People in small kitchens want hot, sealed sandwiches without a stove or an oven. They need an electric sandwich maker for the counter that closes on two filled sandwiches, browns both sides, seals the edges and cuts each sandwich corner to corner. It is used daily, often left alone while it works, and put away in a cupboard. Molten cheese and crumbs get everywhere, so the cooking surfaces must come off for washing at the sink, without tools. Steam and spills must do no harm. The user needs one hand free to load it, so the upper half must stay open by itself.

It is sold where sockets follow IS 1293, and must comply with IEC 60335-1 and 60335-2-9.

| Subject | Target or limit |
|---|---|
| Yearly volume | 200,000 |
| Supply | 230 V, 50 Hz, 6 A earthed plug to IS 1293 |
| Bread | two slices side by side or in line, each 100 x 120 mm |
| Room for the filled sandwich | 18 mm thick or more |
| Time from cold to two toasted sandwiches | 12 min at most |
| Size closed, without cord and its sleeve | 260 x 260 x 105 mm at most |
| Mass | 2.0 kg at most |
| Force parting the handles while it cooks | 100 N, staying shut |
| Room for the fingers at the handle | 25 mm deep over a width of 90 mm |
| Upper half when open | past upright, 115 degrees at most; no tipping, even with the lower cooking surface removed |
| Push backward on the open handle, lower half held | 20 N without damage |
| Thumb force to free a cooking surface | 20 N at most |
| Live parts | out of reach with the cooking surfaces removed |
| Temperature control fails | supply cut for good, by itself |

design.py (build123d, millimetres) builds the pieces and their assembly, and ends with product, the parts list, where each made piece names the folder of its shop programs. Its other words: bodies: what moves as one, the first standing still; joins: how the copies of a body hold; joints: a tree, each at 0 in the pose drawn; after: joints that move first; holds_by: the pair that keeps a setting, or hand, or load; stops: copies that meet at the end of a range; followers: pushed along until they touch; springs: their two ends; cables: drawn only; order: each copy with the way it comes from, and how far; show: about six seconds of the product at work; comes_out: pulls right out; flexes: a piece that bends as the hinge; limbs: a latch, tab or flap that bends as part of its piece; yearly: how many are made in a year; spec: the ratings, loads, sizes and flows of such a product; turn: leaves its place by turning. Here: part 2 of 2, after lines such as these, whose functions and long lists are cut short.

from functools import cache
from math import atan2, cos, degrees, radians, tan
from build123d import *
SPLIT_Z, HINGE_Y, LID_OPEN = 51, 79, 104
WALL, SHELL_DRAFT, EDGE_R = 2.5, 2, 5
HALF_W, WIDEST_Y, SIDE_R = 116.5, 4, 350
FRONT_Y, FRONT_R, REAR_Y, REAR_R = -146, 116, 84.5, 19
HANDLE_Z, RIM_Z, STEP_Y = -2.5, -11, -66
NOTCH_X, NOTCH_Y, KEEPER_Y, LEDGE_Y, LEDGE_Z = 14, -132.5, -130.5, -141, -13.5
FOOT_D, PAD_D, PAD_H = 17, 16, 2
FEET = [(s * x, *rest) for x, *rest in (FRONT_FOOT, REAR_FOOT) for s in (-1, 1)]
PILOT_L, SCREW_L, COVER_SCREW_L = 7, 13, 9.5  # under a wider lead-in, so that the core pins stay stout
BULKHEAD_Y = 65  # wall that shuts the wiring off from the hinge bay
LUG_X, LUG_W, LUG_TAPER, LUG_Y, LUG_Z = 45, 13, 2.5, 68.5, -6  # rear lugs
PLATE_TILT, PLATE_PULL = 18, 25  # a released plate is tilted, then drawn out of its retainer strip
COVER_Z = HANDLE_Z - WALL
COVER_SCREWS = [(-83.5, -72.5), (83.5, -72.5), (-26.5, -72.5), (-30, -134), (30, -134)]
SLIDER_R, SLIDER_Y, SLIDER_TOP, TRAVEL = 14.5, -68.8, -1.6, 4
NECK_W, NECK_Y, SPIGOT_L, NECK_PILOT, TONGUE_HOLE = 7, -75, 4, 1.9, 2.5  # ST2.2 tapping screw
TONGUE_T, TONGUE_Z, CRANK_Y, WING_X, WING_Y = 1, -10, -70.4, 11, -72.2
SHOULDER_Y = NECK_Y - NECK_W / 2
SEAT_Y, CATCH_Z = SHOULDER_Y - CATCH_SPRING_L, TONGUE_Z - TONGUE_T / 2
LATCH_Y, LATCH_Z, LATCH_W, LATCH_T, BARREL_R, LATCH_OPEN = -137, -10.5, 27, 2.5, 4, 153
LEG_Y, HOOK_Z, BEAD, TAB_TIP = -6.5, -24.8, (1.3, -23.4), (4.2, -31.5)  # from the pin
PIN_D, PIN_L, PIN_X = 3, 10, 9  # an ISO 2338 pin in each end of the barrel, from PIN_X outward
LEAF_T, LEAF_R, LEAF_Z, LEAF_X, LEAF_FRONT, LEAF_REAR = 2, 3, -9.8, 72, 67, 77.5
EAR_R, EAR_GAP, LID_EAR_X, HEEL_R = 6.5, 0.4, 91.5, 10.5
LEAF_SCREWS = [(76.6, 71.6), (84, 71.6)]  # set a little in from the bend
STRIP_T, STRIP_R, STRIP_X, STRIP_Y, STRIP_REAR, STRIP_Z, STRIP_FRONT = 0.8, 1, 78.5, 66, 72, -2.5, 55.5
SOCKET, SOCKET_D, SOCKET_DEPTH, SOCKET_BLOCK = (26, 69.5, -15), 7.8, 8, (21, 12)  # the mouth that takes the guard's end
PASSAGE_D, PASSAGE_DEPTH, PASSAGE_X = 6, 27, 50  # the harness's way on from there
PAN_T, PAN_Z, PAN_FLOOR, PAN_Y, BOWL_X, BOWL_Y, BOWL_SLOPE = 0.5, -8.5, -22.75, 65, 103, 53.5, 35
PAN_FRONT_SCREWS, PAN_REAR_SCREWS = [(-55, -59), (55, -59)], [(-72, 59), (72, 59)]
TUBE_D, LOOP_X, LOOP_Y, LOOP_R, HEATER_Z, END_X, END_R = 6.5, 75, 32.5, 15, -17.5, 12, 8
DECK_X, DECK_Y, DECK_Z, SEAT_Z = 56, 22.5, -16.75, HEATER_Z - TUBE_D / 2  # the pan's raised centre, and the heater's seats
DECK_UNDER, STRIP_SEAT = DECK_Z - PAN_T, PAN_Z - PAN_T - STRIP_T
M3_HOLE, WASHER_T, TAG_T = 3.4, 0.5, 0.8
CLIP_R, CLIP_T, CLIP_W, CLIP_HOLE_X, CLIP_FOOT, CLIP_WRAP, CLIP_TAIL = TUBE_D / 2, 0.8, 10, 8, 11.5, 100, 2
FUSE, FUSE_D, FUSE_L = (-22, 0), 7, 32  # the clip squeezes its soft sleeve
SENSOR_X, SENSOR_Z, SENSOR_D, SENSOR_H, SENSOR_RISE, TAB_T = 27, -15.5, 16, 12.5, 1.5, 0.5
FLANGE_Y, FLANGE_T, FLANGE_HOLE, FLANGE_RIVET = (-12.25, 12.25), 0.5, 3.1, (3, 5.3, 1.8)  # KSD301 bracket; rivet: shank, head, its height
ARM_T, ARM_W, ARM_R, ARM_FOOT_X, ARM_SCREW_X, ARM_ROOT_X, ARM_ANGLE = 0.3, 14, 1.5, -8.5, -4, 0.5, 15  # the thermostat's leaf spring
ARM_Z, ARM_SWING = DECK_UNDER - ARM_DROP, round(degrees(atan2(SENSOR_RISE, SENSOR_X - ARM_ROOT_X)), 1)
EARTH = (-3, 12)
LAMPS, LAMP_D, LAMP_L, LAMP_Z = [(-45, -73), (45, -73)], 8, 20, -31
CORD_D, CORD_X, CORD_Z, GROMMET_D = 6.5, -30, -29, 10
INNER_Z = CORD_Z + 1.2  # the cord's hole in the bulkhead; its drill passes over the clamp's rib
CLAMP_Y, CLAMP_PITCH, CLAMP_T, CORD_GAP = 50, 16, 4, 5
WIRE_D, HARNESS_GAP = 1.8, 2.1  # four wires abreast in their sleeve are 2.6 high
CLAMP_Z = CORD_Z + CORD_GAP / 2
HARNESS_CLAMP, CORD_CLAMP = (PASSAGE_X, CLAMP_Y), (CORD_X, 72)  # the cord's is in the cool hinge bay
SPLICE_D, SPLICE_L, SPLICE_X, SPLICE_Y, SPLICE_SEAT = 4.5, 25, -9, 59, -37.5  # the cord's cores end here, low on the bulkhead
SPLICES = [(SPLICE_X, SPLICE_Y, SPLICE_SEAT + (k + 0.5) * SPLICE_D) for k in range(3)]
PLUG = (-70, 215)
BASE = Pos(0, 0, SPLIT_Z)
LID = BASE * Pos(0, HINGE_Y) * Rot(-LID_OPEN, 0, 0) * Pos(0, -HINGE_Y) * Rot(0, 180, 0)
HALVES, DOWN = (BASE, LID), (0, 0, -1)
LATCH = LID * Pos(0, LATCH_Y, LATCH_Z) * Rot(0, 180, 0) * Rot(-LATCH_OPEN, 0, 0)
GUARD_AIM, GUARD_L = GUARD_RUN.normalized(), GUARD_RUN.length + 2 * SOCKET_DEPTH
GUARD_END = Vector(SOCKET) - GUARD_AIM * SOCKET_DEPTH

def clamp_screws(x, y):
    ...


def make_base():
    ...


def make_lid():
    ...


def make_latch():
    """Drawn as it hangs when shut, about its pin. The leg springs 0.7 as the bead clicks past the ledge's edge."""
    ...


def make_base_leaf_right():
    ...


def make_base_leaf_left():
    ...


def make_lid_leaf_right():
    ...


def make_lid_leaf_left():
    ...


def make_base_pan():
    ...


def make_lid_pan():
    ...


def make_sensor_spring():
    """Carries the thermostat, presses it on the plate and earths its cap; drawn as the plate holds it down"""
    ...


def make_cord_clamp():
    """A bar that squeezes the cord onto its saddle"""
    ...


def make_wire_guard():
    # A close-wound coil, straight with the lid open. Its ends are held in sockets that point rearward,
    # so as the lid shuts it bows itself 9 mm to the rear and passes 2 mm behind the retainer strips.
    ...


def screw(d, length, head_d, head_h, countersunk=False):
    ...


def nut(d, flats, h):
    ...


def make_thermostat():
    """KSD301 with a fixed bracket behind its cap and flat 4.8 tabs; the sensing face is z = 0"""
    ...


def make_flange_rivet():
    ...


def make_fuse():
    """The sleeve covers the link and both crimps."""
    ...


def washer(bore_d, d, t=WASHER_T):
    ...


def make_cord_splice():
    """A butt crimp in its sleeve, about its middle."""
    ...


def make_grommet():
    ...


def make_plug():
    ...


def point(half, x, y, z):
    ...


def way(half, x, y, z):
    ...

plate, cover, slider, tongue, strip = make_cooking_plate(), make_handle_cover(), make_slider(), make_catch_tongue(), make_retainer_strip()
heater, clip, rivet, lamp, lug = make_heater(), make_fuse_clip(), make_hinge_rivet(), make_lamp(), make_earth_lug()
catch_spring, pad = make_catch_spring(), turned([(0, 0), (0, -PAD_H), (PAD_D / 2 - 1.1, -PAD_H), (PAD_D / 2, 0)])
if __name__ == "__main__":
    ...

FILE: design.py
    cover_screw, long_screw = screw(2.9, COVER_SCREW_L, 5.5, 0, True), screw(2.9, SCREW_L, 5.5, 2.4)
    slider_screw, m3_screw, earth_screw = screw(2.2, 6.5, 4.2, 1.8), screw(3, 6, 5.6, 2.4), screw(4, 8, 8, 3.1)
    m3_nut, m3_washer, earth_nut, earth_washer = nut(3, 5.5, 2.4), washer(3.2, 6), nut(4, 7, 3.2), washer(4.3, 8)

    flange_rivet, pin, over = make_flange_rivet(), Solid.make_cylinder(PIN_D / 2, PIN_L), Rot(180, 0, 0)
    clips = [h * Rot(0, 0, turn) * Pos(-LOOP_X, 0, SEAT_Z) for h in HALVES for turn in (0, 180)]
    deck_screws = [(BASE * Pos(FUSE[0] + CLIP_HOLE_X, FUSE[1]), CLIP_T), (BASE * Pos(ARM_SCREW_X, 0), ARM_T)]
    m3_heads = [at * Pos(CLIP_HOLE_X, 0, CLIP_T) for at in clips] + [at * Pos(0, 0, DECK_Z) for at, _ in deck_screws]
    m3_seats = [at * Pos(CLIP_HOLE_X, 0, -PAN_T) * over for at in clips] + [at * Pos(0, 0, DECK_UNDER - t) * over for at, t in deck_screws]
    lugs = [h * Pos(*EARTH, DECK_UNDER) * Rot(0, 0, -90) for h in HALVES] + [BASE * Pos(*EARTH, DECK_UNDER - TAG_T) * Rot(0, 0, 90)]
    earth_seats = [h * Pos(*EARTH, DECK_UNDER - n * TAG_T) * over for h, n in ((BASE, 2), (LID, 1))]
    clamp, clamps = make_cord_clamp(), [(BASE, CORD_CLAMP), (BASE, HARNESS_CLAMP), (LID, HARNESS_CLAMP)]
    rivet_x = LID_EAR_X - EAR_GAP
    grommet_y = REAR_Y - (HANDLE_Z - CORD_Z) * tan(radians(SHELL_DRAFT))
    assembly = Compound(children=[
        BASE * make_base(),  # Base-1
        LID * make_lid(),  # Lid-1
        *[h * plate for h in HALVES],  # Cooking plate
        *[h * cover for h in HALVES],  # Handle cover
        *[h * slider for h in HALVES],  # Slider
        *[h * tongue for h in HALVES],  # Catch tongue
        *[h * Pos(0, SHOULDER_Y, CATCH_Z) * Rot(90, 0, 0) * catch_spring for h in HALVES],  # Catch spring
        *[h * Pos(0, NECK_Y, TONGUE_Z - TONGUE_T) * Rot(180, 0, 0) * slider_screw for h in HALVES],  # Slider screw
        *[h * Pos(x, y, HANDLE_Z - 0.35) * cover_screw for h in HALVES for x, y in COVER_SCREWS],  # Cover screw
        LATCH * make_latch(),  # Latch-1
        *[LID * Pos(s * PIN_X, LATCH_Y, LATCH_Z) * Rot(0, 90 * s, 0) * pin for s in (-1, 1)],  # Latch pin
        BASE * make_base_leaf_left(),  # Base leaf left-1
        BASE * make_base_leaf_right(),  # Base leaf right-1
        LID * make_lid_leaf_left(),  # Lid leaf left-1
        LID * make_lid_leaf_right(),  # Lid leaf right-1
        *[BASE * Pos(s * rivet_x, HINGE_Y) * Rot(0, 90 * s, 0) * rivet for s in (-1, 1)],  # Hinge rivet
        *[h * Pos(s * x, y, LEAF_Z) * long_screw for h in HALVES for s in (-1, 1) for x, y in LEAF_SCREWS],  # Hinge screw
        *[h * strip for h in HALVES],  # Retainer strip
        Plane(point(BASE, *GUARD_END), z_dir=GUARD_AIM).location * make_wire_guard(),  # Wire guard-1
        BASE * make_base_pan(),  # Base pan-1
        LID * make_lid_pan(),  # Lid pan-1
        *[h * Pos(x, y, PAN_Z) * long_screw for h in HALVES for x, y in PAN_FRONT_SCREWS + PAN_REAR_SCREWS],  # Pan screw
        *[h * Pos(0, 0, HEATER_Z) * heater for h in HALVES],  # Heater
        *[at * clip for at in clips],  # Heater clip
        BASE * Pos(*FUSE, DECK_UNDER) * over * clip,  # Fuse clip-1
        *[at * m3_screw for at in m3_heads],  # M3 screw
        *[at * m3_washer for at in m3_seats],  # M3 lock washer
        *[at * Pos(0, 0, WASHER_T) * m3_nut for at in m3_seats],  # M3 nut
        *[h * Pos(*EARTH, DECK_Z) * earth_screw for h in HALVES],  # Earth screw
        *[at * lug for at in lugs],  # Earth lug
        *[at * earth_washer for at in earth_seats],  # Earth lock washer
        *[at * Pos(0, 0, WASHER_T) * earth_nut for at in earth_seats],  # Earth nut
        BASE * Pos(SENSOR_X, 0, SENSOR_Z) * make_thermostat(),  # Thermostat-1
        BASE * make_sensor_spring(),  # Sensor spring-1
        *[BASE * Pos(SENSOR_X, y, ARM_Z) * flange_rivet for y in FLANGE_Y],  # Thermostat rivet
        BASE * Pos(*FUSE, DECK_UNDER - CLIP_R) * Rot(90, 0, 0) * make_fuse(),  # Thermal fuse-1
        LID * Pos(*LAMPS[0], LAMP_Z) * lamp,  # Ready lamp-1
        LID * Pos(*LAMPS[1], LAMP_Z) * lamp,  # Power lamp-1
        *[h * Pos(*at, CLAMP_Z) * clamp for h, at in clamps],  # Cord clamp
        *[h * Pos(x, y, CLAMP_Z + CLAMP_T) * long_screw for h, at in clamps for x, y in clamp_screws(*at)],  # Clamp screw
        *[BASE * Pos(at) * Rot(0, 90, 0) * make_cord_splice() for at in SPLICES],  # Cord splice
        BASE * Pos(CORD_X, grommet_y, CORD_Z) * Rot(-90, 0, 0) * make_grommet(),  # Cord grommet-1
        Pos(*PLUG) * make_plug(),  # Plug-1
        *[Pos(x, y, PAD_H) * pad for x, y, *_ in FEET],  # Foot pad
    ])


def copies(name, first, last):
    return [f"{name}-{k}" for k in range(first, last + 1)]


def made(name, material, finish, **more):
    return {name: {"folder": name.lower().replace(" ", "_"), "material": material, "finish": finish, **more}}


def put(names, half=BASE, side=(0, 0, 1), travel=50):
    return {"put": [names] if isinstance(names, str) else names, "from": way(half, *side), "travel": travel}


def heater_unit(k, half, pan_name):
    def pair(name):
        return copies(name, 2 * k - 1, 2 * k)

    return [{"put": [pan_name]}, put(f"Heater-{k}", half), put(pair("Heater clip"), half), put(pair("M3 screw") + [f"Earth screw-{k}"], half),
            put(pair("M3 lock washer"), half, DOWN), put(pair("M3 nut"), half, DOWN)]


def earth_stud(k, half, lugs):
    return [put(name, half, DOWN) for name in (*[f"Earth lug-{n}" for n in lugs], f"Earth lock washer-{k}", f"Earth nut-{k}")]


def hinge(k, hand, s):
    """Riveted on the bench, before it meets the shells."""
    return {"group": f"{hand} hinge", "steps": [{"put": [f"Base leaf {hand}-1"]}, put(f"Lid leaf {hand}-1", side=(-s, 0, 0)),
                                                put(f"Hinge rivet-{k}", side=(-s, 0, 0), travel=10)]}


def close_half(k, half):
    return [put(f"Retainer strip-{k}", half), put(f"@heater unit {k}", half), put(copies("Pan screw", 4 * k - 3, 4 * k), half),
            {"put": [f"Cooking plate-{k}"], "turn": {"at": point(half, 0, STRIP_Y, LUG_Z), "axis": way(half, -1, 0, 0), "angle": PLATE_TILT},
             "path": [way(half, 0, -4, 1.2), way(half, 0, -20, 50)]},
            {"group": f"catch {k}", "steps": [{"put": [f"Catch tongue-{k}"]}, put(f"Catch spring-{k}", half, (0, -1, 0))]},
            {"group": f"cover {k}", "steps": [{"put": [f"Handle cover-{k}"]}, put(f"Slider-{k}", half), put(f"@catch {k}", half, DOWN),
                                              put(f"Slider screw-{k}", half, DOWN)]},
            put(f"@cover {k}", half), put(copies("Cover screw", 5 * k - 4, 5 * k), half)]


def lead(finish, in_base=(), in_lid=(), d=WIRE_D):
    return {"d": d, "finish": finish,
            "through": [["base", point(BASE, *p)] for p in in_base] + [["lid", point(LID, *p)] for p in in_lid]}


def passage(k=None):
    """The way of wire k, or of the sleeve: abreast under the clamp, bundled through socket and guard."""
    abreast, z = 0 if k is None else (k - 1.5) * WIRE_D, CLAMP_Z - HARNESS_GAP / 2
    bundled = Vector() if k is None else Plane((0, 0, 0), z_dir=GUARD_AIM).x_dir.rotate(Axis((0, 0, 0), GUARD_AIM), 90 * k) * 1.3
    return [(PASSAGE_X + abreast, CLAMP_Y - 7, z), (PASSAGE_X + abreast, CLAMP_Y + 5.5, z),
            *[tuple(Vector(SOCKET) + bundled - GUARD_AIM * s) for s in (PASSAGE_DEPTH - 3, SOCKET_DEPTH, 0)]]


def crossing(finish, k, in_base, in_lid, d=WIRE_D):
    return lead(finish, in_base + passage(k), passage(k)[::-1] + in_lid, d)


def cord(dx=0, dz=0):
    """The way from the plug through grommet and clamp; the sheath ends in the bulkhead."""
    run = [(*PLUG, 9 - SPLIT_Z), (PLUG[0], PLUG[1] - 30, 5 - SPLIT_Z), (CORD_X - 8, 140, 5 - SPLIT_Z),
           (CORD_X, REAR_Y + 22, CORD_Z), (CORD_X, REAR_Y + 12, CORD_Z), (CORD_X, REAR_Y, CORD_Z),
           (CORD_X, CORD_CLAMP[1] - 4, CORD_Z), (CORD_X, BULKHEAD_Y, INNER_Z), (CORD_X, BULKHEAD_Y - 3, INNER_Z)]
    return [(x + dx, y, z + dz) for x, y, z in run]


def supply(colour, k, in_cord, onward):
    """A core of the cord as far as its splice, and the heat-resistant lead from there on."""
    x, y, z = SPLICES[k]
    return [lead(f"{colour} PVC", [*cord(*in_cord), (CORD_X + 3, y, (INNER_Z + z) / 2), (x - SPLICE_L / 2 - 1, y, z), (x, y, z)]),
            lead(f"{colour} silicone", [(x, y, z), (x + SPLICE_L / 2 + 1, y, z), (x + SPLICE_L / 2 + 6, y - 5, z), *onward])]


# Terminals
WIRE_Z = -30
LIVE, NEUTRAL, GROUND = "brown silicone", "blue silicone", "green-yellow silicone"
EARTH_TAG, CORD_TAG = [(EARTH[0] + dx, EARTH[1], DECK_UNDER - n * TAG_T - 0.6) for dx, n in ((11, 1), (-11, 2))]
PIN_N, PIN_LIVE = [(s * END_X, LOOP_Y, HEATER_Z - END_R - 9) for s in (-1, 1)]

FUSE_OUT, FUSE_IN = [(FUSE[0], FUSE[1] + s * FUSE_L / 2, DECK_UNDER - CLIP_R) for s in (-1, 1)]
TAB_IN, TAB_OUT = [(SENSOR_X + s * SENSOR_D, 0, SENSOR_Z - SENSOR_H + TAB_T / 2) for s in (-1, 1)]
READY_A, READY_B, POWER_A, POWER_B = [(x + s * 2, y, LAMP_Z + LAMP_L + 2) for x, y in LAMPS for s in (-1, 1)]
SIDES = [(1, "lower", "base", BASE), (2, "upper", "lid", LID)]
GLOSS, ZINC, STAINLESS = "#161618 plastic", "zinc steel", "stainless steel 304"

product = {
    "name": "Sandwich toaster with removable plates",
    "yearly": 200000,
    "pieces": {
        # All bakelite is a heat-resistant grade of phenolic
        **made("Base", "bakelite", GLOSS), **made("Lid", "bakelite", GLOSS), **made("Handle cover", "bakelite", GLOSS),
        **made("Slider", "bakelite", GLOSS), **made("Cord clamp", "bakelite", GLOSS), **made("Latch", "PA6-GF30", GLOSS),
        **made("Cooking plate", "aluminium A380", "#353436 paint"),  # PTFE on the face, the back bare
        **made("Base pan", "aluminised steel DX51D", "aluminium"),  # zinc would melt under the heater
        **made("Lid pan", "aluminised steel DX51D", "aluminium"),
        **made("Retainer strip", "galvanised steel DX51D", ZINC),
        **made("Base leaf left", "structural steel S355", ZINC), **made("Base leaf right", "structural steel S355", ZINC),
        **made("Lid leaf left", "structural steel S355", ZINC), **made("Lid leaf right", "structural steel S355", ZINC),
        **made("Hinge rivet", "cold-heading steel C10C", ZINC, set=True),
        **made("Catch tongue", STAINLESS, STAINLESS), **made("Fuse clip", STAINLESS, STAINLESS, flexible=True),
        **made("Heater clip", STAINLESS, STAINLESS, folder="fuse_clip", flexible=True),
        **made("Sensor spring", "stainless spring steel 301", STAINLESS, flexible=True), **made("Catch spring", STAINLESS, STAINLESS),
        **made("Wire guard", STAINLESS, STAINLESS, flexible=True),
        "Heater": {"bought": "tubular heater 6.5 mm 230 V 375 W", "material": STAINLESS, "finish": "blackened steel", "grams": 55},

        "Thermostat": {"bought": "bimetal thermostat KSD301 with bracket 190 C 250 V 10 A", "material": "ceramic", "finish": "aluminium", "grams": 6},
        "Thermal fuse": {"bought": "thermal fuse 240 C 250 V 10 A in silicone sleeve", "material": "silicone", "finish": "white plastic", "grams": 2},
        "Power lamp": {"bought": "snap-in neon indicator lamp 8 mm 230 V 0.2 W red", "material": "PC", "finish": "red plastic", "grams": 2},
        "Ready lamp": {"bought": "snap-in neon indicator lamp 8 mm 230 V 0.2 W green", "material": "PC", "finish": "green plastic", "grams": 2},
        "Plug": {"bought": "mains plug IS 1293 6 A 250 V with earth, moulded on heat-resistant cord 3 x 0.75 105 C", "material": "PVC", "finish": "black plastic", "grams": 40},
        "Cord grommet": {"bought": "cord grommet for 6.5 mm cord, hole 10", "material": "rubber", "finish": "black rubber", "grams": 1.5},
        "Cord splice": {"bought": "nylon-insulated crimp butt connector 0.5-1.5 mm2 250 V 10 A", "material": "copper", "finish": "red plastic", "grams": 0.8},
        "Earth lug": {"bought": "serrated ring terminal M4", "material": "brass", "finish": "brass", "grams": 0.6},
        "Cover screw": {"bought": "countersunk tapping screw ISO 7050 ST2.9x9.5", "material": "steel", "finish": ZINC, "grams": 0.5,
                        "threads": [{"male": True, "d": 2.9, "pitch": -1.1, "from": [0, 0, -1.3], "to": [0, 0, -9.5]}]},
        "M3 lock washer": {"bought": "serrated lock washer DIN 6798 A 3.2", "material": "steel", "finish": ZINC, "grams": 0.1},
        "Earth lock washer": {"bought": "serrated lock washer DIN 6798 A 4.3", "material": "steel", "finish": ZINC, "grams": 0.15},
        "Hinge screw": {"bought": "TAPPING 2.9x13"}, "Pan screw": {"bought": "TAPPING 2.9x13"}, "Thermostat rivet": {"bought": "RIVET 3x0.8"},
        "Clamp screw": {"bought": "TAPPING 2.9x13"}, "Slider screw": {"bought": "TAPPING 2.2x6.5"},
        "M3 screw": {"bought": "ISO7045 M3x6"}, "M3 nut": {"bought": "ISO4032 M3"},
        "Earth screw": {"bought": "ISO7045 M4x8"}, "Earth nut": {"bought": "ISO4032 M4"},
        "Latch pin": {"bought": f"ISO2338 {PIN_D}x{PIN_L}"}, "Foot pad": {"bought": f"FOOT {PAD_D}x{PAD_H}"},
    },
    "bodies": {
        "base": ["Base-1"],
        "lid": ["Lid-1", "Lid pan-1", "Handle cover-2", "Catch spring-2", "Latch pin-1", "Latch pin-2", "Lid leaf left-1", "Lid leaf right-1",
                "Retainer strip-2", "Heater-2", "Earth screw-2", "Earth lug-2", "Earth nut-2", "Power lamp-1", "Ready lamp-1",
                *copies("Cover screw", 6, 10), *copies("Hinge screw", 5, 8), *copies("Pan screw", 5, 8),
                "Earth lock washer-2", "Cord clamp-3", *copies("Clamp screw", 5, 6),
                *[c for name in ("Heater clip", "M3 screw", "M3 lock washer", "M3 nut") for c in copies(name, 3, 4)]],
        "latch": ["Latch-1"],
        "sensor": ["Thermostat-1", "Thermostat rivet-1", "Thermostat rivet-2"],
        **{f"{side} slider": [f"Slider-{k}", f"Catch tongue-{k}", f"Slider screw-{k}"] for k, side, _, _ in SIDES},
        **{f"{side} plate": [f"Cooking plate-{k}"] for k, side, _, _ in SIDES},
    },
    "joins": [["Hinge rivet-1", "Base leaf left-1", "stake"], ["Hinge rivet-2", "Base leaf right-1", "stake"],
              ["Power lamp-1", "Lid-1", "snap"], ["Ready lamp-1", "Lid-1", "snap"], ["Cord grommet-1", "Base-1", "snap"],
              *[[name, "Base-1", "glue"] for name in copies("Foot pad", 1, 4)],
              # The splices lie on each other in their rack, tethered by the short cores of the clamped cord
              *[[name, under, "rests"] for name, under in zip(copies("Cord splice", 1, 3), ["Base-1", *copies("Cord splice", 1, 2)])]],
    "joints": [
        {"name": "lid", "type": "hinge", "on": "base", "moves": "lid", "at": point(BASE, 0, HINGE_Y, 0), "axis": [1, 0, 0], "range": [0, LID_OPEN]},
        # The latch swings at any lid angle; shut, the ledge's cam draws it against its inward stop
        {"name": "latch", "type": "hinge", "on": "lid", "moves": "latch", "at": point(LID, 0, LATCH_Y, LATCH_Z), "axis": [1, 0, 0],
         "range": [0, LATCH_OPEN], "after": {"lid": LID_OPEN}, "holds_by": "hand"},
        *[{"name": f"{side} release", "type": "slide", "on": body, "moves": f"{side} slider", "at": point(h, 0, NECK_Y, COVER_Z),
           "axis": way(h, 0, -1, 0), "range": [0, TRAVEL]} for _, side, body, h in SIDES],
        # A locked plate lies on its heater with its skirt 0.3 clear of the pan, so the squeezed bread presses it on the tube
        *[{"name": f"{side} plate", "type": "turn-slide", "on": body, "moves": f"{side} plate", "at": point(h, 0, STRIP_Y, LUG_Z),
           "about": way(h, -1, 0, 0), "axis": way(h * Rot(-PLATE_TILT, 0, 0), 0, -1, 0), "range": {"turn": [0, PLATE_TILT], "slide": [0, PLATE_PULL]},
           "after": {f"{side} release": TRAVEL, f"{side} plate.turn": PLATE_TILT}, "comes_out": True, "holds_by": "hand"} for _, side, body, h in SIDES],
        {"name": "sensor", "type": "hinge", "on": "base", "moves": "sensor", "at": point(BASE, ARM_ROOT_X, 0, DECK_UNDER), "axis": [0, -1, 0],
         "range": [0, ARM_SWING], "flexes": "Sensor spring-1"},
    ],
    "limbs": [{"name": "hook", "of": "Latch-1", "box": [[-LATCH_W, -12, -40], [LATCH_W, 12, -11]], "at": point(LATCH, 0, LEG_Y - LATCH_T / 2, -11),
               "axis": way(LATCH, -1, 0, 0), "range": [0, 5]}],
    "followers": [{"joint": "sensor", "between": ["Thermostat-1", "Cooking plate-1"], "toward": 1},
                  {"joint": "hook", "between": ["hook", "Base-1"], "toward": -1}],
    "stops": [{"joint": "lid", "at": 0, "between": ["Lid leaf right-1", "Base leaf right-1"]},
              {"joint": "lid", "at": LID_OPEN, "between": ["Cooking plate-2", "Cooking plate-1"]},
              *[{"joint": f"{side} plate.turn", "at": 0, "between": [f"Cooking plate-{k}", f"Heater-{k}"]} for k, side, _, _ in SIDES],
              *[{"joint": "latch", "at": at, "between": ["Latch-1", "Lid-1"]} for at in (0, LATCH_OPEN)],
              *[{"joint": f"{side} release", "at": at, "between": [f"{name}-{k}", f"Handle cover-{k}"]}
                for k, side, _, _ in SIDES for at, name in ((0, "Catch tongue"), (TRAVEL, "Slider"))]],
    "springs": [*[{"copy": f"Catch spring-{k}", "from": [body, point(h, 0, SEAT_Y, CATCH_Z)],
                   "to": [f"{side} slider", point(h, 0, SHOULDER_Y, CATCH_Z)]} for k, side, body, h in SIDES],
                {"copy": "Sensor spring-1", "from": ["base", point(BASE, ARM_SCREW_X, 0, DECK_UNDER)], "to": ["sensor", point(BASE, SENSOR_X, FLANGE_Y[1], ARM_Z)]},
                {"copy": "Wire guard-1", "from": ["base", point(BASE, *GUARD_END)], "to": ["lid", point(LID, *GUARD_END)]}],
    "cables": [
        lead("black rubber", cord(), d=CORD_D),
        # These leads are long enough to be connected with the pan stood on edge; the earth's is the longest
        *supply("brown", 0, (-1.2, -0.8), [(2, 48, -36), (-40, 45, -35), (-44, 24, -32), (-27, 22, -27), (-22, 19, -24), FUSE_IN]),
        *supply("blue", 1, (1.2, -0.8), [(2, 49, -33), (-32, 46, -32), (-36, 32, -34), (-22, 28, -34), PIN_N]),
        *supply("green-yellow", 2, (0, 1.2), [(2, 50, -29), (-48, 47, WIRE_Z), (-58, 14, -33), (-48, -15, -33), (-28, -12, -31), (-19, 8, -28), CORD_TAG]),
        lead(LIVE, [FUSE_OUT, (-20, -18.5, -25), (-8, -15, -29), (5, -3, -28), TAB_IN]),
        lead(LIVE, [TAB_OUT, (48, 5, WIRE_Z), (34, 22, -33), PIN_LIVE]),
        crossing("white glass-fibre sleeve", None, [], [], d=5.5),
        crossing(NEUTRAL, 0, [PIN_N, (0, 41, -34), (36, 40, -31)], [(36, 40, -31), (0, 41, -34), PIN_N]),
        crossing(LIVE, 1, [PIN_LIVE, (40, 35, -32)], [(40, 35, -32), PIN_LIVE]),
        crossing(GROUND, 2, [EARTH_TAG, (14, 16, -26), (46, 29, WIRE_Z)], [(46, 29, WIRE_Z), (14, 16, -26), EARTH_TAG]),
        crossing(LIVE, 3, [TAB_IN, (8, 8, -33), (30, 17, -35), (52, 26, -32)], [(52, 0, -31), (36, -55, -25), (36, -73, -16), POWER_A]),
        lead(LIVE, [], [POWER_A, (37, -75, -12), (32, -62, -20), (-34, -62, -20), (-37, -73, -14), READY_B]),
        lead(LIVE, [], [READY_A, (-52, -73, -13), (-48, -66, -20), (-42, -50, -26), (5, -8, -34), PIN_LIVE]),
        lead(NEUTRAL, [], [POWER_B, (52, -73, -13), (48, -66, -20), (44, -50, -26), (10, 12, -36), PIN_N]),
    ],
    "order": [
        {"put": ["Base-1"]}, put(copies("Foot pad", 1, 4), side=DOWN), put("Cord grommet-1", side=(0, 1, 0)), put("Plug-1"),
        hinge(1, "left", -1), hinge(2, "right", 1), put(["@left hinge", "@right hinge"]), put(copies("Hinge screw", 1, 4)),
        {"group": "lid shell", "steps": [{"put": ["Lid-1"]}, put(["Power lamp-1", "Ready lamp-1"], LID, DOWN)]},
        put("@lid shell", LID, DOWN), put(copies("Hinge screw", 5, 8), LID),
        put("Wire guard-1", side=(0, -0.6, 0.8)),  # squeezed into its sockets; the harness is then drawn through and left 3 mm slack
        *[put(name) for name in copies("Cord splice", 1, 3)],
        put(copies("Cord clamp", 1, 2)), put(copies("Clamp screw", 1, 4)),
        put("Cord clamp-3", LID), put(copies("Clamp screw", 5, 6), LID),
        {"group": "thermostat", "steps": [{"put": ["Thermostat-1"]}, put("Sensor spring-1"), put(copies("Thermostat rivet", 1, 2))]},
        {"group": "heater unit 1", "steps": [
            *heater_unit(1, BASE, "Base pan-1"), put(["@thermostat", "Thermal fuse-1"], side=DOWN),
            put("Fuse clip-1", side=DOWN), put(copies("M3 screw", 5, 6)),
            put(copies("M3 lock washer", 5, 6), side=DOWN), put(copies("M3 nut", 5, 6), side=DOWN), *earth_stud(1, BASE, (1, 3))]},
        {"group": "heater unit 2", "steps": heater_unit(2, LID, "Lid pan-1") + earth_stud(2, LID, (2,))},
        put("Latch-1", LID, (0, -1, 0)),
        *[{"put": [f"Latch pin-{k}"], "path": [way(LID, s * (NOTCH_X + WALL + 0.5 - PIN_X), 0, 0), way(LID, 0, 0, 30)]} for k, s in ((1, -1), (2, 1))],
        *close_half(1, BASE), *close_half(2, LID),
    ],
    "show": [{"move": {"lid": LID_OPEN}, "seconds": 1.3}, {"move": {"latch": LATCH_OPEN}, "seconds": 0.6}, {"light": True, "seconds": 1},
             {"move": {"latch": 0}, "seconds": 0.6}, {"move": {"lid": 0}, "seconds": 1.3},
             {"move": {"lower release": TRAVEL}, "seconds": 0.4}, {"move": {"lower plate.turn": PLATE_TILT}, "seconds": 0.7},
             {"move": {"lower plate.slide": PLATE_PULL}, "seconds": 0.4}],
    "spec": {"volts": 230, "watts": 750, "hot": {"Heater-1": 500, "Heater-2": 500}, "size": [2 * HALF_W, None, None], "grams": 1700,
             "work": [{"drive": f"{side} release", "by": "finger", "out": f"{side} release", "travel": TRAVEL} for _, side, _, _ in SIDES]},
}
